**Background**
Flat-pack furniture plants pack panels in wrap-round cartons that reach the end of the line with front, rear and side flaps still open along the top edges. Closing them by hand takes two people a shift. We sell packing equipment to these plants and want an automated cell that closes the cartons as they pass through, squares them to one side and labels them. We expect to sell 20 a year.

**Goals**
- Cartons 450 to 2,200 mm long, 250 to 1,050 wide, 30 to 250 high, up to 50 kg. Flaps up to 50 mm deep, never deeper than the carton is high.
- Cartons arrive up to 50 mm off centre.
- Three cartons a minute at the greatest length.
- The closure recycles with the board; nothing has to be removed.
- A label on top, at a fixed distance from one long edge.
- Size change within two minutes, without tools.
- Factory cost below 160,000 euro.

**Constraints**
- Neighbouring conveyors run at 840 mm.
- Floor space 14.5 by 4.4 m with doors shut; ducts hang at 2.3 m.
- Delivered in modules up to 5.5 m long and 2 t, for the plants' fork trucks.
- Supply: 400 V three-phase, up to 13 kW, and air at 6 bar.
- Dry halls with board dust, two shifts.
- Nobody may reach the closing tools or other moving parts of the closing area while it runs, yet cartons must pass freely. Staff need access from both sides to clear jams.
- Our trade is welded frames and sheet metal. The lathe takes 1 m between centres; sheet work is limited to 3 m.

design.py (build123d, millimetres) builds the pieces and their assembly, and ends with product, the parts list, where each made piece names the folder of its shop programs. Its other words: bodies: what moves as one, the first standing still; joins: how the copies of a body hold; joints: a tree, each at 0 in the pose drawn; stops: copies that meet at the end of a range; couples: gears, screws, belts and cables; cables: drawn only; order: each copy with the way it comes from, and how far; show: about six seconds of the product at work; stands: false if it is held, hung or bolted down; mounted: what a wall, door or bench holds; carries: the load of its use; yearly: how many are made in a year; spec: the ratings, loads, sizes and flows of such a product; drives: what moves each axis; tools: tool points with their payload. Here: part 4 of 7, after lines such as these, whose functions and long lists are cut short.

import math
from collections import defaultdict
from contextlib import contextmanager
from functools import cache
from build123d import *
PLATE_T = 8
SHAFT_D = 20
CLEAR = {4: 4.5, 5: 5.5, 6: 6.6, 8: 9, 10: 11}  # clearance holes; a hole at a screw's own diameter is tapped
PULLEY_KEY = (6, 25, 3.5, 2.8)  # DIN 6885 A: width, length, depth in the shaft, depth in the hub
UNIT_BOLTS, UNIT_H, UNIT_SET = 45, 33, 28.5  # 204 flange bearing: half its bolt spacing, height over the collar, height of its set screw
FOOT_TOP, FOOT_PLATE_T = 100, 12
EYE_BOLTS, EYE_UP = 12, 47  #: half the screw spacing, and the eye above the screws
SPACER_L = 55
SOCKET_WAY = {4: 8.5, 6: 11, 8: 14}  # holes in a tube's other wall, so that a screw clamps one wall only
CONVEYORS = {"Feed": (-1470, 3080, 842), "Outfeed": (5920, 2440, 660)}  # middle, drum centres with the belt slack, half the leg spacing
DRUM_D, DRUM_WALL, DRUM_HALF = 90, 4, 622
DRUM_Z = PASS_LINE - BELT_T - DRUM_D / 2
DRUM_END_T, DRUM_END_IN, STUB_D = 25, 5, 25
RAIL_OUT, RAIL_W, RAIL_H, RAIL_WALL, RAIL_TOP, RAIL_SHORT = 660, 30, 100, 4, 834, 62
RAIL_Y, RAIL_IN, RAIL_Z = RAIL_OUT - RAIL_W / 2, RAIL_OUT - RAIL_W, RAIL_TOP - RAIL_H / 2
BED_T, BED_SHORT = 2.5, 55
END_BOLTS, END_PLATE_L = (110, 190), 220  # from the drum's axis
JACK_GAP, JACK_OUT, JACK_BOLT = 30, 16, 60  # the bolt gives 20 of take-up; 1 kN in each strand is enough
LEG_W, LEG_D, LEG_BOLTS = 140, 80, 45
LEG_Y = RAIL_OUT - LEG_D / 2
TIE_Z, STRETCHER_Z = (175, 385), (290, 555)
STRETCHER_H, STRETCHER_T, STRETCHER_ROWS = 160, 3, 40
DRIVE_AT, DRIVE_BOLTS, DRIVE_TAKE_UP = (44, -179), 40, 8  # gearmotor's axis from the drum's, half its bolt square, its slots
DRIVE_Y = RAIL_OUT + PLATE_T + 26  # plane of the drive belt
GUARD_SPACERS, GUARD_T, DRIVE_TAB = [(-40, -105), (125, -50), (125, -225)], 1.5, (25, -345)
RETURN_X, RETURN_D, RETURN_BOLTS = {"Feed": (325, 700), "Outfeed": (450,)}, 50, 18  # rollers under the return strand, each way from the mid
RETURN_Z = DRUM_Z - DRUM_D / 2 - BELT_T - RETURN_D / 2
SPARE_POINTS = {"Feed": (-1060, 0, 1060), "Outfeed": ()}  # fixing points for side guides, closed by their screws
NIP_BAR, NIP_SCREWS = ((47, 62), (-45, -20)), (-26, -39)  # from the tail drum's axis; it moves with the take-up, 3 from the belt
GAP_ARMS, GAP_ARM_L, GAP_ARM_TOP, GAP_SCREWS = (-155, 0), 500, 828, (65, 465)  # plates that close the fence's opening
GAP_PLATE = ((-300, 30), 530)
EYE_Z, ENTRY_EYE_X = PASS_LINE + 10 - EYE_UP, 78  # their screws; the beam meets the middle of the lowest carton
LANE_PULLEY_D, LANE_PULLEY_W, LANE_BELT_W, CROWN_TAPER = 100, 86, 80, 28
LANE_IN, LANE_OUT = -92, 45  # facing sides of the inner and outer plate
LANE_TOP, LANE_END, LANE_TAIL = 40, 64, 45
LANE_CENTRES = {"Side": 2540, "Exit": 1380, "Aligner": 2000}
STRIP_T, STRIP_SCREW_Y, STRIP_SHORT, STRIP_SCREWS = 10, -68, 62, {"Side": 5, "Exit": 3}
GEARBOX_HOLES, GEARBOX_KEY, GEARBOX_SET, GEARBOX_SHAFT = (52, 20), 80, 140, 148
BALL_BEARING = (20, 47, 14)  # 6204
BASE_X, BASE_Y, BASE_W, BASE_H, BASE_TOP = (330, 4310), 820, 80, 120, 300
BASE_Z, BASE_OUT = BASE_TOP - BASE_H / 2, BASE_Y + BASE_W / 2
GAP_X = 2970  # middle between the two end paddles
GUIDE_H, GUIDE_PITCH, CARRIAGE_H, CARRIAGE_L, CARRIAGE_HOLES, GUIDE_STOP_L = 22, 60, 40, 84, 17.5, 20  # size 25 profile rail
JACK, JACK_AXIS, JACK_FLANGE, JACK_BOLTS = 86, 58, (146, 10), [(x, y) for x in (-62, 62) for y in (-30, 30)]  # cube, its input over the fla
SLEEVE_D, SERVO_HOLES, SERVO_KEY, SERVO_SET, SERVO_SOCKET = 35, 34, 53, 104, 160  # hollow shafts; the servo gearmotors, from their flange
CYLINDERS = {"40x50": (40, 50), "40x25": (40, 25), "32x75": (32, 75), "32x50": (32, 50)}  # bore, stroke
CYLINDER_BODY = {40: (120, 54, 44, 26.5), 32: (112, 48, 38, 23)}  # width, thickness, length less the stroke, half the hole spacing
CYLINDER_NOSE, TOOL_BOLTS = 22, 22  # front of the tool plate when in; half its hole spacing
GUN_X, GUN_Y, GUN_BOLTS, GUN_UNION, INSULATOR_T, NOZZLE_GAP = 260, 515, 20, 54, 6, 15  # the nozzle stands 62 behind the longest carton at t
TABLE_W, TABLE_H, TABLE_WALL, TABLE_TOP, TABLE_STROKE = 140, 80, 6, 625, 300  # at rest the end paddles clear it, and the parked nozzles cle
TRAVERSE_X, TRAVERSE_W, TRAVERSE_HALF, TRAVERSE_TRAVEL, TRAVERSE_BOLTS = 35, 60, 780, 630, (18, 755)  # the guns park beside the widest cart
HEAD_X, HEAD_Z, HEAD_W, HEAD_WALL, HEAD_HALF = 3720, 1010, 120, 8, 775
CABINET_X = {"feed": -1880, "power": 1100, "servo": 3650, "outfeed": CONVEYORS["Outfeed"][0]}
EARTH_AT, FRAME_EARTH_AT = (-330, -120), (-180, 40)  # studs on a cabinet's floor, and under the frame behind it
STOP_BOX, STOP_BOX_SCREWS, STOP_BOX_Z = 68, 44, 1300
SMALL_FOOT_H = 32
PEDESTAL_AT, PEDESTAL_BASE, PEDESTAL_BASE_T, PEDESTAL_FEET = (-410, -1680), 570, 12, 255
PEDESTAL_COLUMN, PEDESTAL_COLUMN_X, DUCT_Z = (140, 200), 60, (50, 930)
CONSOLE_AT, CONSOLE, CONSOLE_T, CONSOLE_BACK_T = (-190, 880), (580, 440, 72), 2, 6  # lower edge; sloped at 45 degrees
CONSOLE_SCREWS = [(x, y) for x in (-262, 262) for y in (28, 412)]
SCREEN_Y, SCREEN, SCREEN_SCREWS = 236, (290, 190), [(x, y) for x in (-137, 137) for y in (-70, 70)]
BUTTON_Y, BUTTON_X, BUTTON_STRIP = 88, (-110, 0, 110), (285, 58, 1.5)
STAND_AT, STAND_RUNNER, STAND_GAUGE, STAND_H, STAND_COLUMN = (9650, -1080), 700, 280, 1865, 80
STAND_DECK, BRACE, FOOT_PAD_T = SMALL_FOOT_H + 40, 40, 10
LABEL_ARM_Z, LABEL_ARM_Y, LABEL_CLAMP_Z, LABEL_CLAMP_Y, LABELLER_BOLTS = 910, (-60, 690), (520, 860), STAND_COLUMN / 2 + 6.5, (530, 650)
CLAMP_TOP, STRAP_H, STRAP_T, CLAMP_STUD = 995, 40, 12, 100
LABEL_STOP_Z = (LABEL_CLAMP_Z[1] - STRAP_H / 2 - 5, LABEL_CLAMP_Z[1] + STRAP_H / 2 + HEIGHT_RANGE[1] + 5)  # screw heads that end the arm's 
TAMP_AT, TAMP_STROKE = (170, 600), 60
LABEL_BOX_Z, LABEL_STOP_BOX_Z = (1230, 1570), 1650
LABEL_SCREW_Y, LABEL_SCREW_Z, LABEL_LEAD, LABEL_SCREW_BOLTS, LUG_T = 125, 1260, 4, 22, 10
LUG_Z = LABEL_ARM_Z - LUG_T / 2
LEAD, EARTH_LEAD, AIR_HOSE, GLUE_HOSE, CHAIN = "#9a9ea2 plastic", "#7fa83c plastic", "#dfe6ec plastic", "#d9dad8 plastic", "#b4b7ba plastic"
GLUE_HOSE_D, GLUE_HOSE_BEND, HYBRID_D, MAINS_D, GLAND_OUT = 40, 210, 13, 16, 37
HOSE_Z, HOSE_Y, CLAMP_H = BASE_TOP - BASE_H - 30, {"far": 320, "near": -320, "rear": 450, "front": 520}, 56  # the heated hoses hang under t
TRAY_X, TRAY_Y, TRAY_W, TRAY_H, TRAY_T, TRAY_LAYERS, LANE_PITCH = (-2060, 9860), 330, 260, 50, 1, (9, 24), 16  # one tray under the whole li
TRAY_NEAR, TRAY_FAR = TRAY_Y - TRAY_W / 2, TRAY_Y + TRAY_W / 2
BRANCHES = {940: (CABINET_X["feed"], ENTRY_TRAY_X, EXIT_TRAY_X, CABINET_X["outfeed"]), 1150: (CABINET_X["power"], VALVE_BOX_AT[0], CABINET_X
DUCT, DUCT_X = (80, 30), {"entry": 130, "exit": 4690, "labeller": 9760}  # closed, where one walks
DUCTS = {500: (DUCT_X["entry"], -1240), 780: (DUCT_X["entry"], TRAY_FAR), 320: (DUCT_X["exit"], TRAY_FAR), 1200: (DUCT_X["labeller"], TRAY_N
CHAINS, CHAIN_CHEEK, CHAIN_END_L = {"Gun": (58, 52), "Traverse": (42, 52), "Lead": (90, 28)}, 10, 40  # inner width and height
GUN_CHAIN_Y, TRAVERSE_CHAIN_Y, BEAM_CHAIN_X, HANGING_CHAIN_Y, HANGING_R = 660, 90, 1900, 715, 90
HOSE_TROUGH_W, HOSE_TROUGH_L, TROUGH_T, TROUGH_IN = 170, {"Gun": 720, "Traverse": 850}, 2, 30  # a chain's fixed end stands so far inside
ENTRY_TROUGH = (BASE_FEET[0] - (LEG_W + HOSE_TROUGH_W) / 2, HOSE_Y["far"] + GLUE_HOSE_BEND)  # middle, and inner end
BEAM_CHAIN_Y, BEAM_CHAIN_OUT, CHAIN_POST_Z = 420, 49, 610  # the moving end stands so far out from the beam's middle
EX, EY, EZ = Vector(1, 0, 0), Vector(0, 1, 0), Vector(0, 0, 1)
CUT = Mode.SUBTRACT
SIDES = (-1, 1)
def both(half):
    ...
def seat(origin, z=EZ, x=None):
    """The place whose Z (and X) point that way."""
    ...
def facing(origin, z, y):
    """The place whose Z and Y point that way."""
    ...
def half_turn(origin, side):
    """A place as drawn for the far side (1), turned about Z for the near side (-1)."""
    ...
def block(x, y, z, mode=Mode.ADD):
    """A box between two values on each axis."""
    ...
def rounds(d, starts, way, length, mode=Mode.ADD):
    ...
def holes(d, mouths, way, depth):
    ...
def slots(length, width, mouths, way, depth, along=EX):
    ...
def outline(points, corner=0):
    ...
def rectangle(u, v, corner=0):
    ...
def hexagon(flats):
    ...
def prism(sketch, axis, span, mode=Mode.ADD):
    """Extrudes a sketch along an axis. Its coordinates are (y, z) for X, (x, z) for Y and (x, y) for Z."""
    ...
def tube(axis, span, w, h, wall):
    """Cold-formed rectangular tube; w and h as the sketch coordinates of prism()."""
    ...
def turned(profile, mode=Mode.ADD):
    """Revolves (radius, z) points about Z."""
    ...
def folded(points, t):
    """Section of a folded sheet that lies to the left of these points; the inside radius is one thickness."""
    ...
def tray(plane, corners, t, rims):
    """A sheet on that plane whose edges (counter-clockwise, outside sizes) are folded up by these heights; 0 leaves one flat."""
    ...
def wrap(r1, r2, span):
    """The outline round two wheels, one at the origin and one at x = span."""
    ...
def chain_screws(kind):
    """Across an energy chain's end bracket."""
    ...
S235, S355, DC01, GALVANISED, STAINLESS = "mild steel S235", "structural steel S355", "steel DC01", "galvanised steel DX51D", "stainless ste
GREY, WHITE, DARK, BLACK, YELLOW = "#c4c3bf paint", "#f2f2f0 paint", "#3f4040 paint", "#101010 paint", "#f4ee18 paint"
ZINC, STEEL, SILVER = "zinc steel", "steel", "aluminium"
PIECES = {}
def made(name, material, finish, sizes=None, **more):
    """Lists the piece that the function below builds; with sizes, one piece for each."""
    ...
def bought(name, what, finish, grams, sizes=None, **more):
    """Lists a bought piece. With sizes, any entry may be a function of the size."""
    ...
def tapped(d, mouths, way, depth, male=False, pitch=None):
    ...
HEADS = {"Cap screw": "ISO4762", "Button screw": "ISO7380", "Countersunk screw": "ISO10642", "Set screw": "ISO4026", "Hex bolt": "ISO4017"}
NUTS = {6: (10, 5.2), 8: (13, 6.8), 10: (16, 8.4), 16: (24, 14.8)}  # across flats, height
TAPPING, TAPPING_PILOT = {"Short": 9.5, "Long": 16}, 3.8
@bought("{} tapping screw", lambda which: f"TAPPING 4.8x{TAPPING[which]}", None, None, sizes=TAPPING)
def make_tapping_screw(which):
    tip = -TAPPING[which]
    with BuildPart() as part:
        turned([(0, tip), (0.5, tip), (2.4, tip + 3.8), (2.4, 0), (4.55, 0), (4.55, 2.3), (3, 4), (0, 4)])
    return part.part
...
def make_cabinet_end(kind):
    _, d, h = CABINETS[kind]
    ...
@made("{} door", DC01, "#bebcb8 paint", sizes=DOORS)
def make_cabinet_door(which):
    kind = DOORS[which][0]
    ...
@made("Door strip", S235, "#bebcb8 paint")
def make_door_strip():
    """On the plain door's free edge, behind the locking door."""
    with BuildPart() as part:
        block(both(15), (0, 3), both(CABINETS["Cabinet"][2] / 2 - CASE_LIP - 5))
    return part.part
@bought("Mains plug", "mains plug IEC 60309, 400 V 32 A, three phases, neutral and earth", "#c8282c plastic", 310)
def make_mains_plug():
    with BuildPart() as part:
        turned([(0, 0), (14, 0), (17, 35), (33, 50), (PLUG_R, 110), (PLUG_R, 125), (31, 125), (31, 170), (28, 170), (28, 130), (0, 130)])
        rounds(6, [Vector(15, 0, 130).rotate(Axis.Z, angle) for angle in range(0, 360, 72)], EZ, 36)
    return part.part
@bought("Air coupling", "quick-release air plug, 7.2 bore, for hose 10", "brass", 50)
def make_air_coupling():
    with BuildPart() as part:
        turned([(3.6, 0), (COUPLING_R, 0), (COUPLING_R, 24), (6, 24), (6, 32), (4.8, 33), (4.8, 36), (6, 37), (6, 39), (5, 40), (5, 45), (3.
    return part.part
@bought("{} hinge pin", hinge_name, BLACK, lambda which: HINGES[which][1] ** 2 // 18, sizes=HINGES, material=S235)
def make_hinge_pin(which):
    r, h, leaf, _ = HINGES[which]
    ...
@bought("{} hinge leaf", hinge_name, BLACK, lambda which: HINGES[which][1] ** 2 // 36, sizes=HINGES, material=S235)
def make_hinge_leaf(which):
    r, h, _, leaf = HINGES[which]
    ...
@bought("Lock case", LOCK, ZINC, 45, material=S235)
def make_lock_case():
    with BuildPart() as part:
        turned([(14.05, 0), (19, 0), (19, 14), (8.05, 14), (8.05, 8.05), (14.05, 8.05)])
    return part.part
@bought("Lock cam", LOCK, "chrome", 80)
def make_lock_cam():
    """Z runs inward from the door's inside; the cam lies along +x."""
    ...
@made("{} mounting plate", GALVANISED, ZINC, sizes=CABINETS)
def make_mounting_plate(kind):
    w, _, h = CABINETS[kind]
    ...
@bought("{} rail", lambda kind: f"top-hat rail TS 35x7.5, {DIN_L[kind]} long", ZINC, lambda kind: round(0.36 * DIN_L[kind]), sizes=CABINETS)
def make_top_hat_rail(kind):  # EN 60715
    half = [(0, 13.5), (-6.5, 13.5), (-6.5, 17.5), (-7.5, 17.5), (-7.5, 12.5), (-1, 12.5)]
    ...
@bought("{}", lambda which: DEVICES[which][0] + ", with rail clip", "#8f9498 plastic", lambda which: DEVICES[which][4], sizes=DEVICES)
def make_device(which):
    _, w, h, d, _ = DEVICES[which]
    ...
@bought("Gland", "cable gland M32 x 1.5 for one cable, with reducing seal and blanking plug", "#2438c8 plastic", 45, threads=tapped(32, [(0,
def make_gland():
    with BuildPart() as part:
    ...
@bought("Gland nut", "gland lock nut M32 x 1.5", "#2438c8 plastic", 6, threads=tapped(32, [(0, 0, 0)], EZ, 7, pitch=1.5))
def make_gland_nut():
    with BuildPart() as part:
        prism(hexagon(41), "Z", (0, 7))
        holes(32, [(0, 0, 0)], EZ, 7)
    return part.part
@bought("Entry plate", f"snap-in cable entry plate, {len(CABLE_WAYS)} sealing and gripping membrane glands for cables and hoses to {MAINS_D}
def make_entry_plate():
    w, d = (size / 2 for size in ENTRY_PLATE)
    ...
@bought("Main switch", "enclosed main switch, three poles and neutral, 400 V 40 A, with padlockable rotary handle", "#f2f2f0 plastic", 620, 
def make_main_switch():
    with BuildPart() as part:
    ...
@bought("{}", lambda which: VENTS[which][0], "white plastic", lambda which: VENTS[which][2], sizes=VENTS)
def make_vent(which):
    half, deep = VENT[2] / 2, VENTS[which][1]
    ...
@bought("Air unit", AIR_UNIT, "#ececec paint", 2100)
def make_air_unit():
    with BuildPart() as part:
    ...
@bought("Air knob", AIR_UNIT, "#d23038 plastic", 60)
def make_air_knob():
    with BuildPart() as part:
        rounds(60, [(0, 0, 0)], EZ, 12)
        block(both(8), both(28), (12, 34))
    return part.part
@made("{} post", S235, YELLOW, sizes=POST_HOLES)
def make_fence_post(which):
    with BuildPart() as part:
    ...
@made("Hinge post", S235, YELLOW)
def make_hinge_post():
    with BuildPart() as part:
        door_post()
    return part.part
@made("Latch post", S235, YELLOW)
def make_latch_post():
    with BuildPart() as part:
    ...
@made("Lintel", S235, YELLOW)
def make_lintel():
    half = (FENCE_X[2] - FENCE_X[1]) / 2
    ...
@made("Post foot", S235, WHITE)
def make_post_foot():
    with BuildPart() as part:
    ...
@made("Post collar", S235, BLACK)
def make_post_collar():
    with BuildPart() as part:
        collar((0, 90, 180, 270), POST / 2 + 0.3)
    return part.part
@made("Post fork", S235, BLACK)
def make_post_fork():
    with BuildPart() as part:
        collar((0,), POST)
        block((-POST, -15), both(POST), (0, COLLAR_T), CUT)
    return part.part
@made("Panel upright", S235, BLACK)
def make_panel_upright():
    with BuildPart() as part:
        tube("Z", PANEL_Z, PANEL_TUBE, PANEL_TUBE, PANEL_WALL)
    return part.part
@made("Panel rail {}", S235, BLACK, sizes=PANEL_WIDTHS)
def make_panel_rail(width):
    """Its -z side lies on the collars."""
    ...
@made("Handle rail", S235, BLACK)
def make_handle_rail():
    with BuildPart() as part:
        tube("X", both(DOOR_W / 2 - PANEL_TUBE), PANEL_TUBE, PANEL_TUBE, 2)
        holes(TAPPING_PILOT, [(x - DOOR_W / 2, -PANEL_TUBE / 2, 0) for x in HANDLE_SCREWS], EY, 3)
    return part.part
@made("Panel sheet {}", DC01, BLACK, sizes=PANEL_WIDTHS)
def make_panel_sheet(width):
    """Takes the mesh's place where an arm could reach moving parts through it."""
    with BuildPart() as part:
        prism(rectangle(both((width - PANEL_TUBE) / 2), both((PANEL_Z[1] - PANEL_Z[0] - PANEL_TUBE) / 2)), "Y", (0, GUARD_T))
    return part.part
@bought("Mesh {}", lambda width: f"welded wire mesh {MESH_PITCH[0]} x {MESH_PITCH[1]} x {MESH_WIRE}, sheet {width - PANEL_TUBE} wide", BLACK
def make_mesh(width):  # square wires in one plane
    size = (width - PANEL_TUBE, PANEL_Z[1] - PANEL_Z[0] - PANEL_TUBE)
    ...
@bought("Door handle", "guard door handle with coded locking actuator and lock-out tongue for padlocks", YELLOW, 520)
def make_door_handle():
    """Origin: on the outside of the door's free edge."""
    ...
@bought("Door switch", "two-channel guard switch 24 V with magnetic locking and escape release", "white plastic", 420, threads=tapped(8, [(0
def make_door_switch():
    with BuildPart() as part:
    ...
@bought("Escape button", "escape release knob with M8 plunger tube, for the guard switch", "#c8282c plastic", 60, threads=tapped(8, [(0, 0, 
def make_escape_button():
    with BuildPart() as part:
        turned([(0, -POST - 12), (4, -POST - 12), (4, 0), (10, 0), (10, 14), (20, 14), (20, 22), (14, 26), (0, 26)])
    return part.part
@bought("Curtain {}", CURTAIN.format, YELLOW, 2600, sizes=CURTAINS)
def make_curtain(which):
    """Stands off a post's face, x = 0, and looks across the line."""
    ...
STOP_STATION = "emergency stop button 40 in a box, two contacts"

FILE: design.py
@bought("Stop box", STOP_STATION, "#e8dc20 plastic", 150)
def make_stop_box():
    with BuildPart() as part:
        prism(rectangle(both(12), both(STOP_BOX_SCREWS + 9), 4), "Z", (0, 4))
        prism(rectangle(both(STOP_BOX / 2 - 6), both(STOP_BOX / 2), 6), "Z", (0, 50))
        holes(CLEAR[5], [(0, y, 0) for y in both(STOP_BOX_SCREWS)], EZ, 4)
    return part.part


@bought("Stop knob", STOP_STATION, "#c8282c plastic", 25)
def make_stop_knob():
    with BuildPart() as part:
        turned([(0, 50), (14, 50), (14, 66), (20, 66), (20, 76), (14, 82), (0, 82)])
    return part.part


# ---------------------------------------------------------------- pedestal
@bought("Small foot", "machine foot 50 with M10 stud", "#303030 plastic", 90, threads=tapped(10, [(0, 0, SMALL_FOOT_H)], EZ, 12, True))
def make_small_foot():
    with BuildPart() as part:
        turned([(0, 0), (25, 0), (25, 14), (12, 24), (12, SMALL_FOOT_H), (5, SMALL_FOOT_H), (5, SMALL_FOOT_H + 12), (0, SMALL_FOOT_H + 12)])
    return part.part


PEDESTAL_HOLES = [(x, y, 0) for x in both(PEDESTAL_FEET) for y in both(PEDESTAL_FEET)]
SLOPE = seat((CONSOLE_AT[0], 0, CONSOLE_AT[1]), (-1, 0, 1), -EY)  # the console's face
CONSOLE_BACK = -CONSOLE_T - SPACER_L - CONSOLE_BACK_T


@made("Pedestal base", S235, WHITE, threads=tapped(10, PEDESTAL_HOLES, EZ, PEDESTAL_BASE_T))
def make_pedestal_base():
    with BuildPart() as part:
        prism(rectangle(both(PEDESTAL_BASE / 2), both(PEDESTAL_BASE / 2), 15), "Z", (0, PEDESTAL_BASE_T))
        holes(10, PEDESTAL_HOLES, EZ, PEDESTAL_BASE_T)
        holes(60, [(PEDESTAL_COLUMN_X, 0, 0)], EZ, PEDESTAL_BASE_T)  # cable way
    return part.part


DUCT_SCREWS = (DUCT_Z[0] + 60, DUCT_Z[1] - 60)


@made("Pedestal column", S235, "#dfe6ea paint")
def make_pedestal_column():
    with BuildPart() as part:
        tube("Z", (SMALL_FOOT_H + PEDESTAL_BASE_T, 1200), *PEDESTAL_COLUMN, 4)
        split(bisect_by=Plane(Pos(-PEDESTAL_COLUMN_X, 0, 0) * SLOPE).offset(CONSOLE_BACK), keep=Keep.BOTTOM)
        holes(4, [(15, -PEDESTAL_COLUMN[1] / 2, z) for z in DUCT_SCREWS], EY, 5)
    return part.part


@made("Pedestal duct", "aluminium 6063-T6", "#b8605c paint")
def make_pedestal_duct():
    with BuildPart() as part:
        tube("Z", DUCT_Z, 70, 16, 2)
        holes(SOCKET_WAY[4], [(0, -8, z) for z in DUCT_SCREWS], EY, 3)
        holes(CLEAR[4], [(0, 8, z) for z in DUCT_SCREWS], -EY, 3)
    return part.part


@made("Console back", S235, WHITE, threads=tapped(6, [(x, y, 0) for x, y in CONSOLE_SCREWS], EZ, CONSOLE_BACK_T))
def make_console_back():
    with BuildPart() as part:
        prism(rectangle(both(CONSOLE[0] / 2 - 3), (3, CONSOLE[1] - 3), 4), "Z", (0, CONSOLE_BACK_T))
        holes(6, [(x, y, 0) for x, y in CONSOLE_SCREWS], EZ, CONSOLE_BACK_T)
        holes(90, [(0, 290, 0)], EZ, CONSOLE_BACK_T)  # cable way
    return part.part


@made("Console", DC01, WHITE)
def make_console():
    w, h, deep = CONSOLE
    with BuildPart() as part:
        tray(Plane.XY.reverse(), [(-w / 2, -h), (w / 2, -h), (w / 2, 0), (-w / 2, 0)], CONSOLE_T, [deep] * 4)
        block(both(SCREEN[0] / 2 - 18), (SCREEN_Y - SCREEN[1] / 2 + 10, SCREEN_Y + SCREEN[1] / 2 - 10), (-CONSOLE_T, 0), CUT)
        holes(CLEAR[6], [(x, y, 0) for x, y in CONSOLE_SCREWS], -EZ, CONSOLE_T)
        holes(CLEAR[5], [(x, SCREEN_Y + y, 0) for x, y in SCREEN_SCREWS], -EZ, CONSOLE_T)
        holes(22.5, [(x, BUTTON_Y, 0) for x in BUTTON_X], -EZ, CONSOLE_T)  # IEC 60947-5-1
    return part.part


TOUCH_PANEL = "touch panel 12 inch, 24 V 15 W"


@bought("Touch panel", TOUCH_PANEL, "#a4a7aa plastic", 1500, threads=tapped(5, [(x, y, 0) for x, y in SCREEN_SCREWS], EZ, 7))
def make_touch_panel():
    w, h = SCREEN[0] / 2, SCREEN[1] / 2
    with BuildPart() as part:
        prism(rectangle(both(w), both(h), 5), "Z", (0, 9))
        block(both(w - 19), both(h - 11), (-40, 0))
        block(both(w - 12), both(h - 12), (8, 9), CUT)
        holes(5, [(x, y, 0) for x, y in SCREEN_SCREWS], EZ, 7)
    return part.part


@bought("Touch glass", TOUCH_PANEL, "white plastic", 100)
def make_touch_glass():
    with BuildPart() as part:
        block(both(SCREEN[0] / 2 - 12), both(SCREEN[1] / 2 - 12), (8, 9))
    return part.part


@made("Button strip", "aluminium 5052-H32", "#2b2b2b paint")
def make_button_strip():
    with BuildPart() as part:
        prism(rectangle(both(BUTTON_STRIP[0] / 2), both(BUTTON_STRIP[1] / 2), 4), "Z", (0, BUTTON_STRIP[2]))
        holes(22.5, [(x, 0, 0) for x in BUTTON_X], EZ, BUTTON_STRIP[2])
    return part.part


BUTTONS = {"Start": ("push button 22, lit, 24 V", "white plastic", 14, 10), "Stop": ("emergency stop button 22, two contacts", "#d8c020 plastic", 24, 30), "Reset": ("push button 22, 24 V", "black plastic", 14, 10)}


@bought("{} button", lambda which: BUTTONS[which][0], lambda which: BUTTONS[which][1], 45, sizes=BUTTONS, threads=tapped(22, [(0, 0, 0)], -EZ, 14, True, 1))
def make_button(which):
    r, h = BUTTONS[which][2:]
    with BuildPart() as part:
        turned([(0, -45), (10, -45), (10, -14), (11, -14), (11, 0), (r, 0), (r, 4), (11, 6), (11, h - 3), (r - 4, h - 3), (r - 4, h + 2), (r - 7, h + 5), (0, h + 5)])
    return part.part


@bought("Button nut", "ring nut M22 x 1", "black plastic", 3, threads=tapped(22, [(0, 0, 0)], EZ, 7, pitch=1))
def make_button_nut():
    with BuildPart() as part:
        prism(hexagon(28), "Z", (0, 7))
        holes(22, [(0, 0, 0)], EZ, 7)
    return part.part


# ---------------------------------------------------------------- labeller stand, about the foot of its column
STAND_FEET = both(STAND_RUNNER / 2 - 35)
LABEL_ARM_X = -STAND_COLUMN / 2 - PLATE_T - 30
ANCHOR_FOOT_H = SMALL_FOOT_H - FOOT_PAD_T


@bought("Anchor foot", "bolt-down swivel foot 50 with M10 stud, and a tab for an M10 floor anchor", "#e8e8e6 paint", 160, threads=tapped(10, [(0, 0, ANCHOR_FOOT_H)], EZ, 12, True))
def make_anchor_foot():  # loose, the stand would tip at 6 degrees
    with BuildPart() as part:
        turned([(0, 0), (25, 0), (25, 8), (12, 14), (12, ANCHOR_FOOT_H), (5, ANCHOR_FOOT_H), (5, ANCHOR_FOOT_H + 12), (0, ANCHOR_FOOT_H + 12)])
        prism(wrap(24, 14, 48), "Z", (0, 4))
        holes(CLEAR[10], [(48, 0, 0)], EZ, 4)
    return part.part


@made("Foot pad", S235, WHITE, threads=tapped(10, [(0, 0, 0)], EZ, FOOT_PAD_T))
def make_foot_pad():
    with BuildPart() as part:
        prism(rectangle(both(20), both(20), 4), "Z", (0, FOOT_PAD_T))
        holes(10, [(0, 0, 0)], EZ, FOOT_PAD_T)
    return part.part


@made("Stand runner", S235, WHITE)
def make_stand_runner():
    with BuildPart() as part:
        tube("X", both(STAND_RUNNER / 2), 60, 40, 4)
        holes(CLEAR[10], [(x, 0, -20) for x in STAND_FEET], EZ, 5)
    return part.part


@made("Stand bar", S235, WHITE)
def make_stand_bar():
    with BuildPart() as part:
        tube("Y", both(STAND_GAUGE - 30), 100, 40, 3)
    return part.part


@made("Stand column", S235, WHITE)
def make_stand_column():
    with BuildPart() as part:
        tube("Z", (STAND_DECK, STAND_H), STAND_COLUMN, STAND_COLUMN, 6)
        holes(6, [(STAND_COLUMN / 2, 0, z) for z in LABEL_BOX_Z + LABEL_STOP_Z], -EX, 7)
        holes(5, [(STAND_COLUMN / 2, 0, LABEL_STOP_BOX_Z + z) for z in both(STOP_BOX_SCREWS)], -EX, 7)
    return part.part


BRACE_REACH = 200


@made("Stand brace", S235, WHITE)
def make_stand_brace():
    """Lies at 45 degrees in a corner; its long side is -y."""
    half = BRACE_REACH / math.sqrt(2)
    with BuildPart() as part:
        tube("X", both(half), BRACE, BRACE, 2)
        for s in SIDES:
            split(bisect_by=Plane((s * half, -BRACE / 2, 0), z_dir=(-s, -1, 0)))
    return part.part


@made("Clamp plate", S235, WHITE, threads=tapped(8, [(-PLATE_T / 2, y, z) for y in both(LABEL_CLAMP_Y) for z in LABEL_CLAMP_Z], EX, PLATE_T))
def make_clamp_plate():
    with BuildPart() as part:
        prism(rectangle(both(LABEL_CLAMP_Y + 16), (LABEL_CLAMP_Z[0] - 20, CLAMP_TOP), 8), "X", both(PLATE_T / 2))
        holes(8, [(-PLATE_T / 2, y, z) for y in both(LABEL_CLAMP_Y) for z in LABEL_CLAMP_Z], EX, PLATE_T)
    return part.part


@made("Clamp strap", S235, WHITE)
def make_clamp_strap():
    with BuildPart() as part:
        prism(rectangle(both(LABEL_CLAMP_Y + 16), both(STRAP_H / 2), 8), "X", (0, STRAP_T))
        holes(CLEAR[8], [(0, y, 0) for y in both(LABEL_CLAMP_Y)], EX, STRAP_T)
    return part.part


@bought("Clamp lever", f"clamping lever 63 with M8 x {CLAMP_STUD} stud, its handle lifts to be reset", BLACK, 110, threads=tapped(8, [(0, 0, 0)], -EZ, CLAMP_STUD, True))
def make_clamp_lever():
    """Its handle lies along +x."""
    with BuildPart() as part:
        turned([(0, -CLAMP_STUD), (4, -CLAMP_STUD), (4, 0), (9, 0), (9, 24), (7, 28), (0, 28)])
        prism(outline([(0, 14), (58, 24), (63, 29), (58, 34), (0, 26)]), "Y", both(5))
    return part.part


@bought("Guide sleeve", "polyamide sleeve 12.5 x 8.2 x 79", "white plastic", 6, material="PA6")
def make_guide_sleeve():  # with the clamp slack, these roll on the column's sides
    with BuildPart() as part:
        rounds(12.5, [(0, 0, 0)], EZ, STAND_COLUMN - 1)
        holes(8.2, [(0, 0, 0)], EZ, STAND_COLUMN - 1)
    return part.part

LUGS = {"Screw": ((-30, 30), (STAND_COLUMN / 2, LABEL_SCREW_Y + 35)), "Nut": ((LABEL_ARM_X + 30, 25), (LABEL_SCREW_Y - 35, LABEL_SCREW_Y + 35))}  # on the column, and on the arm
LEAD_SCREW_BOLTS = [(0, y, 0) for y in both(LABEL_SCREW_BOLTS)]


@made("{} lug", S235, WHITE, sizes=LUGS)
def make_lug(which):
    with BuildPart() as part:
        prism(rectangle(*LUGS[which], 3), "Z", (0, LUG_T))
        slots(80, 20, [(30, LABEL_SCREW_Y, 0)], EZ, LUG_T)  # the screw goes in from the side
        holes(5, [(x, LABEL_SCREW_Y + y, 0) for x, y, _ in LEAD_SCREW_BOLTS], EZ, LUG_T)
    return part.part


LEAD_SCREW = f"self-locking lead screw Tr16x{LABEL_LEAD} with flange nut, thrust bearing, position indicator and handwheel 125"


def lead_screw_flange():
    prism(rectangle(both(14), both(LABEL_SCREW_BOLTS + 8), 6), "Z", (0, 10))
    holes(CLEAR[5], LEAD_SCREW_BOLTS, EZ, 10)


@bought("Label screw bearing", LEAD_SCREW, "#e6e6e6 plastic", 210)
def make_label_screw_bearing():
    with BuildPart() as part:
        lead_screw_flange()
        prism(rectangle((-30, 16), both(15), 5), "Z", (0, 45))  # with the indicator
        turned([(0, 0), (8.05, 0), (8.05, 9.95), (12.05, 9.95), (12.05, 20.05), (8.05, 20.05), (8.05, 45), (0, 45)], CUT)
    return part.part


@bought("Label screw", LEAD_SCREW, SILVER, 1050)
def make_label_screw():
    end = LUG_Z - LABEL_SCREW_Z - 50
    with BuildPart() as part:
        turned([(0, end), (8, end), (8, 10), (12, 10), (12, 20), (8, 20), (8, 50), (16, 50), (16, 66), (50, 72), (50, 66), (62.5, 66), (62.5, 82), (0, 82)])
    return part.part


@bought("Label nut", LEAD_SCREW, "brass", 190)
def make_label_nut():
    with BuildPart() as part:
        lead_screw_flange()
        rounds(27, [(0, 0, 0)], EZ, 32)
        holes(16.1, [(0, 0, 0)], EZ, 32)
    return part.part


@made("Label arm", S235, WHITE)
def make_label_arm():
    with BuildPart() as part:
        tube("Y", LABEL_ARM_Y, 60, 60, 3)
        holes(CLEAR[8], [(0, y, 30) for y in LABELLER_BOLTS], -EZ, 4)
        holes(SOCKET_WAY[8], [(0, y, -30) for y in LABELLER_BOLTS], EZ, 4)
    return part.part


@made("Arm gusset", S235, WHITE)
def make_arm_gusset():
    with BuildPart() as part:
        prism(outline([(-20, -330), (20, -330), (290, 0), (230, 0), (20, -255), (20, 0), (-20, 0)]), "X", both(PLATE_T / 2))
    return part.part


LABELLER = f"print-and-apply labeller 230 V 250 W with product sensor and pneumatic tamp cylinder 16 x {TAMP_STROKE}"


@bought("Labeller", LABELLER, "#f3efe9 paint", 17000, threads=tapped(8, [(0, y, 0) for y in LABELLER_BOLTS], EZ, 16))
def make_labeller():
    x, y = TAMP_AT
    with BuildPart() as part:
        block((-60, 330), (500, 690), (0, 20))  # deck
        prism(rectangle((-60, 220), (20, 190), 15), "Y", (640, 690))  # reel plate
        rounds(170, [(35, 640, 110)], -EY, 100)  # label reel
        prism(rectangle((215, 330), (20, 110), 10), "Y", (500, 690))  # print engine
        prism(rectangle((-250, -55), (-40, 190), 30), "Y", (670, 690))  # liner frame
        prism(rectangle((-230, -75), (-20, 170), 15), "Y", (670, 690), CUT)
        rounds(36, [(x, y, 20)], EZ, 480)  # tamp cylinder
        holes(12.1, [(x, y, 0)], EZ, 100)
        holes(16.1, [(x, y, 100)], EZ, TAMP_STROKE + 15)
        holes(8, [(0, v, 0) for v in LABELLER_BOLTS], EZ, 16)
    return part.part


@bought("Tamp pad", LABELLER, SILVER, 420)
def make_tamp_pad():
    with BuildPart() as part:
        block(both(55), both(50), (-30, -15))
        rounds(12, [(0, 0, -15)], EZ, 115 + TAMP_STROKE)
        rounds(16, [(0, 0, 100 + TAMP_STROKE)], EZ, 15)
    return part.part


@bought("Label control", "labeller control box 230 V with keypad", "#e6e6e6 paint", 2400)
def make_label_control():
    low, high = LABEL_BOX_Z
    with BuildPart() as part:
        prism(rectangle(both(25), (low - 12, high + 12), 5), "X", (0, 4))
        block((4, 70), both(20), (low + 80, high - 80))
        prism(rectangle((70, 160), both(75), 8), "Z", (low + 20, high - 20))
        holes(CLEAR[6], [(0, 0, z) for z in LABEL_BOX_Z], EX, 4)
    return part.part


# ---------------------------------------------------------------- ways for cables and hoses
def tray_section(axis, span):
    w = TRAY_W / 2
    prism(outline([(-w, TRAY_H), (-w, 0), (w, 0), (w, TRAY_H), (w - TRAY_T, TRAY_H), (w - TRAY_T, TRAY_T), (TRAY_T - w, TRAY_T), (TRAY_T - w, TRAY_H)]), axis, span)


TRAY = f"perforated floor tray {TRAY_W} x {TRAY_H} for cables"


@bought("Main tray", TRAY + ", in lengths of 3 m with couplers and side outlets", ZINC, round(2.3 * (TRAY_X[1] - TRAY_X[0])), material=GALVANISED)
def make_main_tray():
    outlets = [(x, TRAY_W, -1) for places in BRANCHES.values() for x in places]
    outlets += [(x, DUCT[0], s) for length, (x, y) in DUCTS.items() for s, edge in ((1, y - TRAY_FAR), (-1, y + length - TRAY_NEAR)) if not edge]
    with BuildPart() as part:
        tray_section("X", TRAY_X)
        for x, w, s in outlets:
            block((x - w / 2, x + w / 2), (0, s * TRAY_W / 2), (TRAY_T, TRAY_H), CUT)
    return part.part


@bought("Branch tray {}", lambda length: f"{TRAY}, {length} long", ZINC, lambda length: round(2.3 * length), sizes=BRANCHES, material=GALVANISED)
def make_branch_tray(length):
    with BuildPart() as part:
        tray_section("Y", (-length, 0))
    return part.part


@bought("Floor duct {}", lambda length: f"tread-proof floor duct {DUCT[0]} x {DUCT[1]} with lid, {length} long", "#e6e6e4 paint", lambda length: round(2.4 * length), sizes=DUCTS, material=GALVANISED)
def make_floor_duct(length):
    with BuildPart() as part:
        prism(rectangle(both(DUCT[0] / 2), (0, DUCT[1])), "Y", (0, length))
        prism(rectangle(both(DUCT[0] / 2 - 1.5), (1, DUCT[1] - 1.5)), "Y", (0, length), CUT)
    return part.part


@bought("Hose clamp", f"weld-on hose clamp {GLUE_HOSE_D} with heat-proof liner", ZINC, 160, material=S235)
def make_hose_clamp():
    with BuildPart() as part:
        block(both(15), both(30), (-CLAMP_H, 0))
        holes(GLUE_HOSE_D + 0.5, [(-15, 0, HOSE_Z - BASE_TOP + BASE_H)], EX, 30)
    return part.part


@bought("{} chain end", lambda kind: f"end bracket with strain relief of an energy chain {CHAINS[kind][0]} x {CHAINS[kind][1]}", CHAIN, {"Gun": 65, "Traverse": 60, "Lead": 40}.get, sizes=CHAINS)
def make_chain_end(kind):
    """The chain leaves along +y."""
    w, h = CHAINS[kind]
    with BuildPart() as part:
        block(both(w / 2 + CHAIN_CHEEK), both(CHAIN_END_L / 2), (0, h))
        block(both(w / 2), both(CHAIN_END_L / 2), (2, h), CUT)
        holes(CLEAR[5], [(x, 0, 0) for x in chain_screws(kind)], EZ, 2)
    return part.part


def trough_section(width, height, span):
    prism(folded([(-width / 2, height), (-width / 2, 0), (width / 2, 0), (width / 2, height)], TROUGH_T), "Y", span)


TROUGH_Z = HOSE_Z - CHAINS["Gun"][1] / 2 - TROUGH_T
TROUGHS = {"Near": ("Gun", [ENTRY_TROUGH[0] - GUN_X]), "Far": ("Gun", [GUN_X - ENTRY_TROUGH[0]]), "Traverse": ("Traverse", both(TRAVERSE_X))}  # chain, and its places


@made("{} trough", S235, GREY, sizes=TROUGHS)
def make_hose_trough(which):
    kind, places = TROUGHS[which]
    with BuildPart() as part:
        trough_section(HOSE_TROUGH_W, BASE_TOP - BASE_H - TROUGH_Z, (0, HOSE_TROUGH_L[kind]))
        holes(TAPPING_PILOT, [(u + x, TROUGH_IN, 0) for u in places for x in chain_screws(kind)], EZ, TROUGH_T)
    return part.part


@made("Beam trough", S235, GREY)
def make_beam_trough():
    with BuildPart() as part:
        trough_section(CHAINS["Lead"][0] + 40, 30, both(BASE_OUT - 15))
        prism(rectangle(both(CHAINS["Lead"][0] / 2), both(120), 10), "Z", (0, TROUGH_T), CUT)  # the leads come up here
        holes(TAPPING_PILOT, [(x, y, 0) for x in chain_screws("Lead") for y in both(BEAM_CHAIN_Y)], EZ, TROUGH_T)
    return part.part


@made("Chain post", S235, GREY)
def make_chain_post():
    """Stands on a runner, and reaches in to a hanging chain."""
    inner, top = HANGING_CHAIN_Y - 60, CHAIN_POST_Z + CHAIN_END_L / 2
    with BuildPart() as part:
        prism(outline([(BASE_Y - 28, BASE_TOP), (BASE_Y + 28, BASE_TOP), (BASE_Y + 28, top), (inner, top), (inner, top - 50), (BASE_Y - 28, top - 150)]), "X", both(PLATE_T / 2))
        holes(5, [(-PLATE_T / 2, HANGING_CHAIN_Y + y, CHAIN_POST_Z) for y in chain_screws("Lead")], EX, PLATE_T)
    return part.part


# ---------------------------------------------------------------- placing, joining and order of assembly
PLACES, BODIES = defaultdict(list), defaultdict(list, frame=[])
JOINS, JOINTS, STOPS, COUPLES, DRIVES, CABLES, ANCHORED = [], [], [], [], [], [], []
ORDER, GROUPS, CHAIN_ENDS = [[]], defaultdict(int), defaultdict(dict)
MARK = {}  # copies and points that other modules refer to


def join(copy, **ways):
    for how, others in ways.items():
        JOINS.extend([copy, other, how] for other in ([others] if isinstance(others, str) else others))

class Bay:
    """A module's coordinates, and the body that its pieces belong to."""

    def __init__(self, at=Location(), body="frame"):
        self.at, self.body = at, body

    def on(self, body):
        return Bay(self.at, body)

    def sub(self, at):
        return Bay(self.at * (at if isinstance(at, Location) else Pos(at)), self.body)

    def point(self, p=(0, 0, 0)):
        return [round(v, 4) + 0.0 for v in (self.at * Pos(Vector(p))).position]

    def way(self, v):
        return [round(u, 6) + 0.0 for u in (self.at * Pos(Vector(v))).position - self.at.position]

    def place(self, piece, at=(0, 0, 0), **joins):
        PLACES[piece].append(self.sub(at).at)
        copy = f"{piece}-{len(PLACES[piece])}"
        BODIES[self.body].append(copy)
        join(copy, **joins)
        return copy

    def step(self, copies, way=EZ, travel=100, first=None, **more):
        """first: a short move that frees the copies, before they leave along 'way'."""
        route = {"path": [self.way(first), self.way(way * travel)]} if first else {"from": self.way(way), "travel": travel}
        ORDER[-1].append({"put": copies, **route, **more})

    def put(self, piece, at=(0, 0, 0), way=EZ, travel=100, **joins):
        copy = self.place(piece, at, **joins)
        self.step([copy], way, travel)
        return copy

    def wind(self, piece, at, **joins):
        # Flat and round belts are threaded and joined in place; a drum's toothed belt is endless, and slides onto the two open shaft ends with its pulleys
        copy = self.place(piece, at, **joins)
        ORDER[-1].append({"put": [copy], "in_place": "wound"})
        return copy

    def screws(self, kind, d, length, points, way, travel=None, **more):
        """Screws whose heads bear at these points and face that way."""
        piece = f"{kind} M{d}x{length}"
        PIECES[piece] = {"bought": f"{HEADS[kind]} M{d}x{length}"}
        copies = [self.place(piece, seat(p, way)) for p in points]
        self.step(copies, way, travel or length + 2, **more)
        return copies

    def nuts(self, d, points, way, travel=25):
        self.step([self.place(f"Nut M{d}", seat(p, way)) for p in points], way, travel)

    def bolts(self, length, points, way, grip):
        """M8 bolts with nuts, through that grip."""
        self.screws("Hex bolt", 8, length, points, way)
        self.nuts(8, [Vector(p) - way * grip for p in points], -way, 90)

    def tapping_screws(self, which, points, way):
        self.step([self.place(f"{which} tapping screw", seat(p, way)) for p in points], way, TAPPING[which] + 2)

    @contextmanager
    def group(self, name, way=EZ, travel=100, **more):
        """What is put inside is built aside, and then brought in as one."""
        ORDER.append([])
        yield
        steps = ORDER.pop()
        GROUPS[name] += 1
        name = f"{name} {GROUPS[name]}"
        ORDER[-1].append({"group": name, "steps": steps})
        self.step(["@" + name], way, travel, **more)

    def joint(self, name, kind, at, axis, **more):
        JOINTS.append({"name": name, "type": kind, "on": self.body, "moves": name, "at": self.point(at), "axis": self.way(axis), **more})
        return self.on(name)

    def feet(self, points):
        """Levelling feet with lock nuts, under plates at these points."""
        for x, y, z in points:
            with self.group("foot", -EZ, 175 - z):
                ANCHORED.append(self.put("Levelling foot", (x, y, 0)))
                self.nuts(16, [(x, y, z - NUTS[16][1])], EZ, 190 - z)

    def photocell(self, at, way, up, piece="Photocell"):
        eye = self.sub(facing(at, way, up))
        eye.put(piece, travel=30)
        eye.screws("Button screw", 5, 10, [(x, 0, 3) for x in both(EYE_BOLTS)], EZ)
        return eye

    def key(self, z):
        """The key of a shaft that runs along this bay's Z."""
        return self.put("Key", (SHAFT_D / 2 - PULLEY_KEY[2], 0, z), EX, 10)

    def timing_pulley(self, z):
        pulley = self.put("Timing pulley", (0, 0, z), EZ, 60)
        self.screws("Set screw", 6, 10, [(SHAFT_D / 2 - PULLEY_KEY[2] + PULLEY_KEY[0] + 10, 0, z)], EX, 30)
        return pulley

    def earth_stud(self, name, at, member):
        MARK[name, "earth"] = self.sub(at)
        self.sub(at).put("Earth stud", travel=20, weld=member)

    def chain_end(self, kind, name, end, at, sheet=False):
        """The "fixed" or "moving" end of an energy chain."""
        bay, points = self.sub(at), [(x, 0, 2) for x in chain_screws(kind)]
        bay.put(f"{kind} chain end", travel=15)
        if sheet:
            bay.tapping_screws("Short", points, EZ)
        else:
            bay.screws("Button screw", 5, 10, points, EZ)
        CHAIN_ENDS[name].update({"kind": kind, end: bay})

    def stop_box(self, name, at, way, sheet=True):
        bay, points = self.sub(facing(at, way, EZ)), [(0, y, 4) for y in both(STOP_BOX_SCREWS)]
        bay.step([bay.place("Stop box"), bay.place("Stop knob")])
        if sheet:
            bay.tapping_screws("Long", points, EZ)
        else:
            bay.screws("Button screw", 5, 10, points, EZ)
        MARK[name, "stop box"] = bay

    def bearing(self, at, turning, way=EZ, travel=50, lock=True):
        """A flange bearing; its insert belongs to the turning body."""
        self.step([self.place("Bearing housing", at), self.on(turning).place("Bearing insert", at)], way, travel)
        if lock:
            self.lock_bearing(at, turning)

    def lock_bearing(self, at, turning):
        self.on(turning).sub(at).screws("Set screw", 6, 6, [(0, SHAFT_D / 2 + 6, UNIT_SET)], EY, 50)

    def plug(self, size, at, way, across, tube):
        """Closes a tube's end; 'across' runs along the first of its sizes."""
        self.put(f"Tube plug {size}", seat(at, way, across), way, 20, press=tube)

    def bearing_screws(self, at):
        self.sub(at).screws("Button screw", 10, 20, [(x, y, -PLATE_T) for x, y, _ in UNIT_HOLES], -EZ)


def drive(joint, by, rated, peak, speed, **more):
    DRIVES.append({"joint": joint, "by": by, "rated": rated, "peak": peak, "speed": speed, **more})


LINE = Bay()
SIDE, END, BEAM = {-1: "near", 1: "far"}, {-1: "front", 1: "rear"}, {-1: "near width", 1: "width"}
HANGING = {-1: ("table", GAP_X + TABLE_W / 2), 1: ("height", HEAD_X + HEAD_W / 2)}  # on each side: the body whose chain hangs there, and the face that it hangs from


def frame_earth(name, member, y, z):
    """The stud under the frame behind a cabinet whose back lies at y."""
    LINE.earth_stud(f"{name} frame", seat((CABINET_X[name] + FRAME_EARTH_AT[0], y + FRAME_EARTH_AT[1], z), -EZ, -EX), member)


def trays():
    ANCHORED.append(LINE.put("Main tray", (0, TRAY_Y, 0)))
    ANCHORED.extend(LINE.put(f"Branch tray {length}", (x, TRAY_NEAR, 0)) for length, places in BRANCHES.items() for x in places)
    ANCHORED.extend(LINE.put(f"Floor duct {length}", (*at, 0)) for length, at in DUCTS.items())


def conveyor(which):
    middle, centres, legs = CONVEYORS[which]
    bay, name = LINE.sub((middle, 0, 0)), which.lower()
    with bay.group("conveyor stand", EZ, 300):
        posts = {}
        for s in SIDES:
            for x in both(legs):
                if x > 0:
                    stretchers = [bay.put(f"{which} stretcher", half_turn((0, s * RAIL_OUT, z), s), EX, weld=posts[-x, s]) for z in STRETCHER_Z]
                with bay.group("leg", EY * s if x < 0 else EX):
                    plate = bay.put("Foot plate", (x, s * LEG_Y, FOOT_TOP))
                    posts[x, s] = bay.put("Conveyor leg", (x, s * LEG_Y, FOOT_TOP + FOOT_PLATE_T), weld=plate)
                    bay.put("Foot plate", (x, s * LEG_Y, RAIL_TOP - RAIL_H - FOOT_PLATE_T), weld=posts[x, s])  # closes the top
                    bay.put("Leg strap", (x, s * (RAIL_OUT + PLATE_T / 2), RAIL_Z), EY * s, weld=posts[x, s])
            join(posts[legs, s], weld=stretchers)
            if s < 0:
                frame_earth(name, stretchers[0], -RAIL_OUT, STRETCHER_Z[0] - STRETCHER_H / 2)
                ties = {x: [bay.put("Leg tie", (x, 0, z), EY, weld=posts[x, s]) for z in TIE_Z] for x in both(legs)}
        for x in both(legs):
            join(posts[x, 1], weld=ties[x])
        bay.feet([(x, s * LEG_Y, FOOT_TOP) for x, s in posts])
    with bay.group("conveyor frame", EZ, 150):
        near = bay.put(f"{which} rail", half_turn((0, -RAIL_Y, RAIL_Z), -1))
        bearers = [bay.put("Bed bearer", (k * (centres / 2 - 250) / 2, 0, RAIL_TOP - 30), EY, weld=near) for k in range(-2, 3)]
        far = bay.put(f"{which} rail", (0, RAIL_Y, RAIL_Z), EY, weld=bearers)
        jack_x = centres / 2 - END_PLATE_L - JACK_GAP
        for s, rail in zip(SIDES, (near, far)):
            bay.put("Jack lug", half_turn((jack_x, s * RAIL_OUT, DRUM_Z), s), EY * s, weld=rail)
        for s, rail in zip(SIDES, (near, far)):
            bay.step([bay.place("Rivet nut", seat((x, s * RAIL_OUT, RAIL_Z + z), EY * s), crimp=rail) for x, z in rail_points(which)], EY * s, 25)
            for end in SIDES:
                bay.plug("30x100x4", (end * (centres / 2 - RAIL_SHORT), s * RAIL_Y, RAIL_Z), EX * end, EY, rail)
    for s in SIDES:
        bay.screws("Hex bolt", 8, 25, [(x + u, s * (RAIL_OUT + PLATE_T), RAIL_Z) for x in both(legs) for u in both(LEG_BOLTS)], EY * s)
        if SPARE_POINTS[which]:
            bay.screws("Hex bolt", 8, 20, [(x, s * RAIL_OUT, RAIL_Z) for x in SPARE_POINTS[which]], EY * s)

    drums = {}
    for end, label in zip(SIDES, ("drum", "tail drum")):
        x = end * centres / 2
        drum = bay.joint(f"{name} {label}", "hinge", (x, 0, DRUM_Z), EY)
        with bay.group("drum", EX * end, 150):
            drums[end] = drum.put("Drum shell", seat((x, 0, DRUM_Z), EY))
            for s in SIDES:
                axle = drum.sub(seat((x, 0, DRUM_Z), EY * s, -EX))
                with axle.group("drum end", EZ, 60):
                    disc = axle.put("Drum end", (0, 0, DRUM_HALF - DRUM_END_IN - DRUM_END_T), weld=drums[end])
                    axle.put("Drive stub" if end < 0 and s < 0 else "Drum stub", (0, 0, RAIL_OUT - UNIT_H), EZ, 60, weld=disc)
            drum.wind("Crown tape", seat((x, 0, DRUM_Z), EY), glue=drums[end])
        for s in SIDES:
            at, driven = facing((x, s * RAIL_OUT, DRUM_Z), -EY * s, EZ), end < 0 and s < 0
            with bay.group("drum bearing", EY * s, 110):
                plate = bay.put("Drive plate" if driven else "Drum plate", half_turn((x, s * (RAIL_OUT + PLATE_T / 2), DRUM_Z), -end))
                if end > 0:
                    bay.put("Jack pad", half_turn((x - END_PLATE_L + 8, s * (RAIL_OUT + PLATE_T), DRUM_Z), s), EY * s, weld=plate)
                if end > 0 and which == "Feed":
                    for u in GAP_ARMS:
                        bay.put("Gap arm", half_turn((x + u, s * (RAIL_OUT + PLATE_T), GAP_ARM_TOP), s), EY * s, weld=plate)
                bay.bearing(at, drum.body, -EY * s, lock=False)
                bay.bearing_screws(at)
            bay.screws("Hex bolt", 8, 25, [(x - end * u, s * (RAIL_OUT + PLATE_T), DRUM_Z) for u in END_BOLTS], EY * s)
            bay.lock_bearing(at, drum.body)
    bay.screws("Hex bolt", 8, JACK_BOLT, [(jack_x + JACK_GAP + 8 - PLATE_T / 2 - JACK_BOLT, s * (RAIL_OUT + JACK_OUT), DRUM_Z) for s in SIDES], -EX)
    for end in SIDES:
        bay.put(f"{which} bed", half_turn((0, 0, RAIL_TOP), end))
    bay.screws("Button screw", 4, 8, [(end * x, s * RAIL_Y, RAIL_TOP + BED_T) for end in SIDES for s in SIDES for x in bed_screws(which)], EZ)
    wide = bay.wind(f"{which} belt", seat((-centres / 2, 0, DRUM_Z), EY, EX))
    COUPLES.append({"follows": f"{name} tail drum", "drive": f"{name} drum", "between": [drums[1], drums[-1]], "belt": wide})
    for k, x in enumerate(return_rollers(which)):
        axle, label = bay.sub(seat((x, 0, RETURN_Z), EY, EX)), f"{name} return roller {k + 1}"
        for s in SIDES:
            bay.put("Return bracket", (x, s * (RAIL_OUT + PLATE_T / 2), 0), EY * s)
            bay.screws("Hex bolt", 8, 25, [(x + u, s * (RAIL_OUT + PLATE_T), RAIL_Z) for u in both(RETURN_BOLTS)], EY * s)
        roller = axle.joint(label, "hinge", (0, 0, 0), EZ).place("Return roller")
        bay.step([axle.place("Return axle"), roller], -EZ, 45)
        for s in SIDES:
            axle.screws("Button screw", 8, 20, [(0, 0, s * (RAIL_OUT + PLATE_T))], EZ * s)
        COUPLES.append({"follows": label, "drive": f"{name} drum", "between": [roller, drums[-1]], "belt": wide, "crossed": True})
    if which == "Outfeed":
        bay.put("Nip bar", (centres / 2, 0, DRUM_Z), EX, 30)
        for s in SIDES:
            bay.screws("Button screw", 5, 16, [(centres / 2 + sum(NIP_BAR[0]) / 2, s * (RAIL_OUT + PLATE_T), DRUM_Z + z) for z in NIP_SCREWS], EY * s)

    corner = bay.sub((-centres / 2, -RAIL_OUT, DRUM_Z))
    motor = corner.sub(seat((DRIVE_AT[0], 0, DRIVE_AT[1]), -EY, EX))
    rotor = motor.joint(f"{name} motor", "hinge", (0, 0, 0), -EZ)
    by = [motor.place("Inline gearmotor"), rotor.place("Inline gearmotor shaft")]
    motor.step(by, -EZ, 70)
    motor.screws("Cap screw", 8, 20, [(u, v, PLATE_T) for u, v, _ in INLINE_HOLES], EZ)
    rotor.key(DRIVE_Y - RAIL_OUT)
    stub = corner.on(f"{name} drum").sub(seat((0, 0, 0), -EY, -EX))
    stub.key(DRIVE_Y - RAIL_OUT)
    pulleys = [axle.timing_pulley(DRIVE_Y - RAIL_OUT) for axle in (rotor, stub)]
    toothed = corner.wind("Timing belt drum", seat((0, RAIL_OUT - DRIVE_Y, 0), EY, (DRIVE_AT[0], 0, DRIVE_AT[1])))
    COUPLES.append({"follows": f"{name} motor", "drive": f"{name} drum", "between": pulleys, "belt": toothed})
    drive(f"{name} drum", by, 70, 110, 560)
    corner.step([corner.place(f"Spacer {SPACER_L}", seat((x, -PLATE_T, z), -EY)) for x, z in GUARD_SPACERS], -EY, 12)
    corner.put("Drive guard", (0, -PLATE_T - SPACER_L - GUARD_T, 0), -EY)
    corner.screws("Button screw", 6, 12, [(x, -PLATE_T - SPACER_L - GUARD_T, z) for x, z in GUARD_SPACERS], -EY)
    MARK[f"{name} motor"] = motor
    MARK[f"{name} eye"] = bay.photocell((legs if which == "Feed" else -legs, -RAIL_OUT - PLATE_T, EYE_Z), -EY, EZ)
    if which == "Feed":
        MARK["entry eye"] = bay.photocell((ENTRY_EYE_X - centres / 2, RAIL_OUT + PLATE_T, EYE_Z), EY, EZ)
        for s in SIDES:
            y = s * (RAIL_OUT + PLATE_T + GAP_PLATE[1] / 2)
            bay.put("Gap plate", (centres / 2, y, GAP_ARM_TOP))
            bay.screws("Button screw", 5, 8, [(centres / 2 + u, s * (RAIL_OUT + PLATE_T + v), GAP_ARM_TOP + 2) for u in GAP_ARMS for v in GAP_SCREWS], EZ)


def cylinder(bay, size, at, moving, out=0, way=EY, travel=60):
    """Fits a cylinder, 'out' along its stroke. Gives its two copies, and the bay on its tool plate."""
    bore = CYLINDERS[size][0]
    t = CYLINDER_BODY[bore][1]
    body = bay.sub(at)
    by = [body.place(f"Cylinder {size}"), body.on(moving).place(f"Cylinder rod {size}", (0, 0, out))]
    body.step(by, way, travel)
    body.screws("Cap screw", 6, {40: 55, 32: 50}[bore], [(x, t - 6, z) for x, z in cylinder_holes(size)], EY, t + 12)
    MARK.setdefault(f"{moving} cylinders", []).append((body, size))
    return by, body.on(moving).sub((0, t / 2, out + CYLINDER_NOSE))


def air_axis(bay, name, size, places, speed, out=0, **fitting):
    """A slide that cylinders in parallel guide and drive."""
    bore, stroke = CYLINDERS[size]
    fitted = [cylinder(bay, size, at, name, out, **fitting) for at in places]
    by, plate = fitted[0]
    plate.on(bay.body).joint(name, "slide", (0, 0, 0), EZ, range=[-out, stroke - out])
    STOPS.extend({"joint": name, "at": end, "between": by[::-1]} for end in (-out, stroke - out))
    pull, push = (len(places) * round(0.6 * math.pi * (bore**2 - rod**2) / 4, -1) for rod in (16, 0))  # at 6 bar
    drive(name, by, pull, push, speed)
    return [plate for _, plate in fitted]


def tool_screws(plate, thickness, length=16, kind="Cap screw", travel=None):
    plate.screws(kind, 8, length, [(x, 0, thickness) for x in both(TOOL_BOLTS)], EZ, travel)


def fit_paddle(bay, piece, length, way):
    with bay.group("paddle", way):
        bar = bay.put(piece)
        for e in SIDES:
            bay.plug("50x40x3", (e * length / 2, 0, 0), EX * e, EY, bar)


def guide(rail, length, carriages, body, stops):
    """A rail along the bay's X with its carriages and end stops."""
    blocks = [rail.on(body).place("Guide carriage", (x, 0, 0)) for x in carriages]
    track = rail.place(f"Guide rail {length}")
    rail.step([track, *blocks], EZ, 50)
    hidden = [x for x in guide_screws(length) if min(carriages) - CARRIAGE_L / 2 - 6 < x < max(carriages) + CARRIAGE_L / 2 + 6]
    rail.screws("Cap screw", 6, 20, [(x, 0, GUIDE_H - 9) for x in guide_screws(length) if x not in hidden], EZ, 35)
    rail.screws("Cap screw", 6, 20, [(x, 0, GUIDE_H - 9) for x in hidden], EZ, 55, aside={copy: rail.way(-EX * 200) for copy in blocks})
    return blocks, [rail.put("Rail stop", (x, 0, 0), EX * math.copysign(1, x), 60, clamp=track) for x in stops]


def servo_shaft(axle, which, shaft, face, way=EZ):
    """Hangs a servo gearmotor on the gear whose face lies at that z of the turning bay; then the keyed shaft slides through all the gears."""
    mount, (start, end), keys = axle.sub((0, 0, face)), *SHAFTS[shaft]
    case = MARK[f"{axle.body} servo"] = mount.on(next(joint["on"] for joint in JOINTS if joint["name"] == axle.body))
    by = [case.place(f"{which} servo"), mount.place(f"{which} servo output")]
    mount.step(by, EZ, 20)
    case.screws("Cap screw", 6, 20, [(x, y, 10) for x, y, _ in SERVO_MOUTHS], EZ, SERVO_SET + 20)
    with axle.group("keyed shaft", way, end - start + 10):
        axle.put(f"{shaft} shaft")
        for z in keys:
            axle.key(z)
    mount.screws("Set screw", 6, 10, [(-SHAFT_D / 2 - 10, 0, SERVO_SET)], -EX, 20)
    return by


def jack_screws(jack):
    jack.screws("Button screw", 8, 20, [(x, y, JACK_FLANGE[1]) for x, y in JACK_BOLTS], EZ)


def geared(follows, driver, ratio, *between):
    """Two parts of one bought gear."""
    COUPLES.append({"follows": follows, "drive": driver, "ratio": ratio, "between": list(between), "unit": True})


def lane_axle(lane, x, s):
    """On a pulley's axis: Z toward the outer plate, X down."""
    return lane.sub(seat((x, 0, 0), EY * s, -EZ))


def idler(lane, name, x, s):
    axle = lane_axle(lane, x, s)
    wheel = lane.joint(name, "hinge", (x, 0, 0), EY).sub(seat((x, 0, 0), EY * s, -EZ))
    with lane.group("idler", EZ, 110):
        pulley = wheel.put("Idler pulley")
        axle.put("Idler axle", way=EZ, travel=140)
        for end in SIDES:
            at = seat((0, 0, end * (LANE_PULLEY_W / 2 - BALL_BEARING[2])), EZ * end)
            axle.step([wheel.place("Idler bearing outer", at, press=pulley), axle.place("Idler bearing inner", at)], EZ * end, 70)
    axle.screws("Button screw", 10, 20, [(0, 0, LANE_IN - PLATE_T)], -EZ)
    axle.screws("Button screw", 10, 20, [(0, 0, LANE_OUT + PLATE_T)], EZ)
    return pulley


def drive_pulley(shaft, z, way=EZ, travel=220):
    shaft.key(z)
    pulley = shaft.put("Drive pulley", (0, 0, z), way, travel)
    shaft.screws("Set screw", 6, 10, [(SHAFT_D / 2 - PULLEY_KEY[2] + PULLEY_KEY[0] + 10, 0, z)], EX, 40)
    return pulley


def gearmotor(axle, name):
    mount = axle.sub((0, 0, GEARBOX_FACE))
    axle.on(name).key(GEARBOX_FACE + GEARBOX_KEY)
    by = [mount.place("Lane gearmotor"), mount.on(name).place("Lane gearmotor output")]
    mount.step(by, EZ, GEARBOX_SHAFT + 5)
    mount.screws("Cap screw", 6, 16, [(x, y, 10) for x, y, _ in GEARBOX_MOUTHS], EZ, GEARBOX_SHAFT)
    mount.on(name).screws("Set screw", 6, 10, [(-SHAFT_D / 2 - 10, 0, GEARBOX_SET)], -EX)
    drive(name, by, 65, 100, 560)
    MARK[f"{name} motor"] = mount


def lane_drive(lane, name, x, s):
    """Shaft, pulley, bearing and gearmotor of a lane that is driven by itself."""
    lane.joint(name, "hinge", (x, 0, 0), EY)
    axle, unit = lane_axle(lane, x, s), seat((0, 0, LANE_IN), EZ, EY)
    with lane.group("lane drive", EZ, 110):
        axle.on(name).put("Lane shaft")
        pulley = drive_pulley(axle.on(name), 0, -EZ, 140)
        axle.bearing(unit, name, -EZ)
    axle.bearing_screws(unit)
    gearmotor(axle, name)
    return pulley


def lane_weldment(lane, which, s, inner, outer, **joins):
    first = lane.put(inner, (0, s * (LANE_IN - PLATE_T / 2), 0), **joins)
    bed = lane.put(f"{which} lane bed", half_turn((0, 0, 0), s), EY * s, 150, weld=first)
    second = lane.put(outer, (0, s * (LANE_OUT + PLATE_T / 2), 0), EY * s, weld=bed)
    return first, second


def lane_top(lane, which, s, strip):
    lane.put(strip, half_turn((0, 0, 0), s), travel=30)
    lane.screws("Countersunk screw", 6, 20, [(x, s * STRIP_SCREW_Y, LANE_TOP + STRIP_T) for x in strip_screws(which)], EZ)
    lane.step([lane.place("Lock nut", seat((x, s * STRIP_SCREW_Y, LANE_TOP - 3), -EZ)) for x in strip_screws(which)], -EZ, 12)


def lane_belt(lane, which, follows, driver, pulleys):
    loop = lane.wind(f"{which} lane belt", seat((-LANE_CENTRES[which] / 2, 0, 0), EY, EX))
    COUPLES.append({"follows": follows, "drive": driver, "between": pulleys, "belt": loop})
    return loop
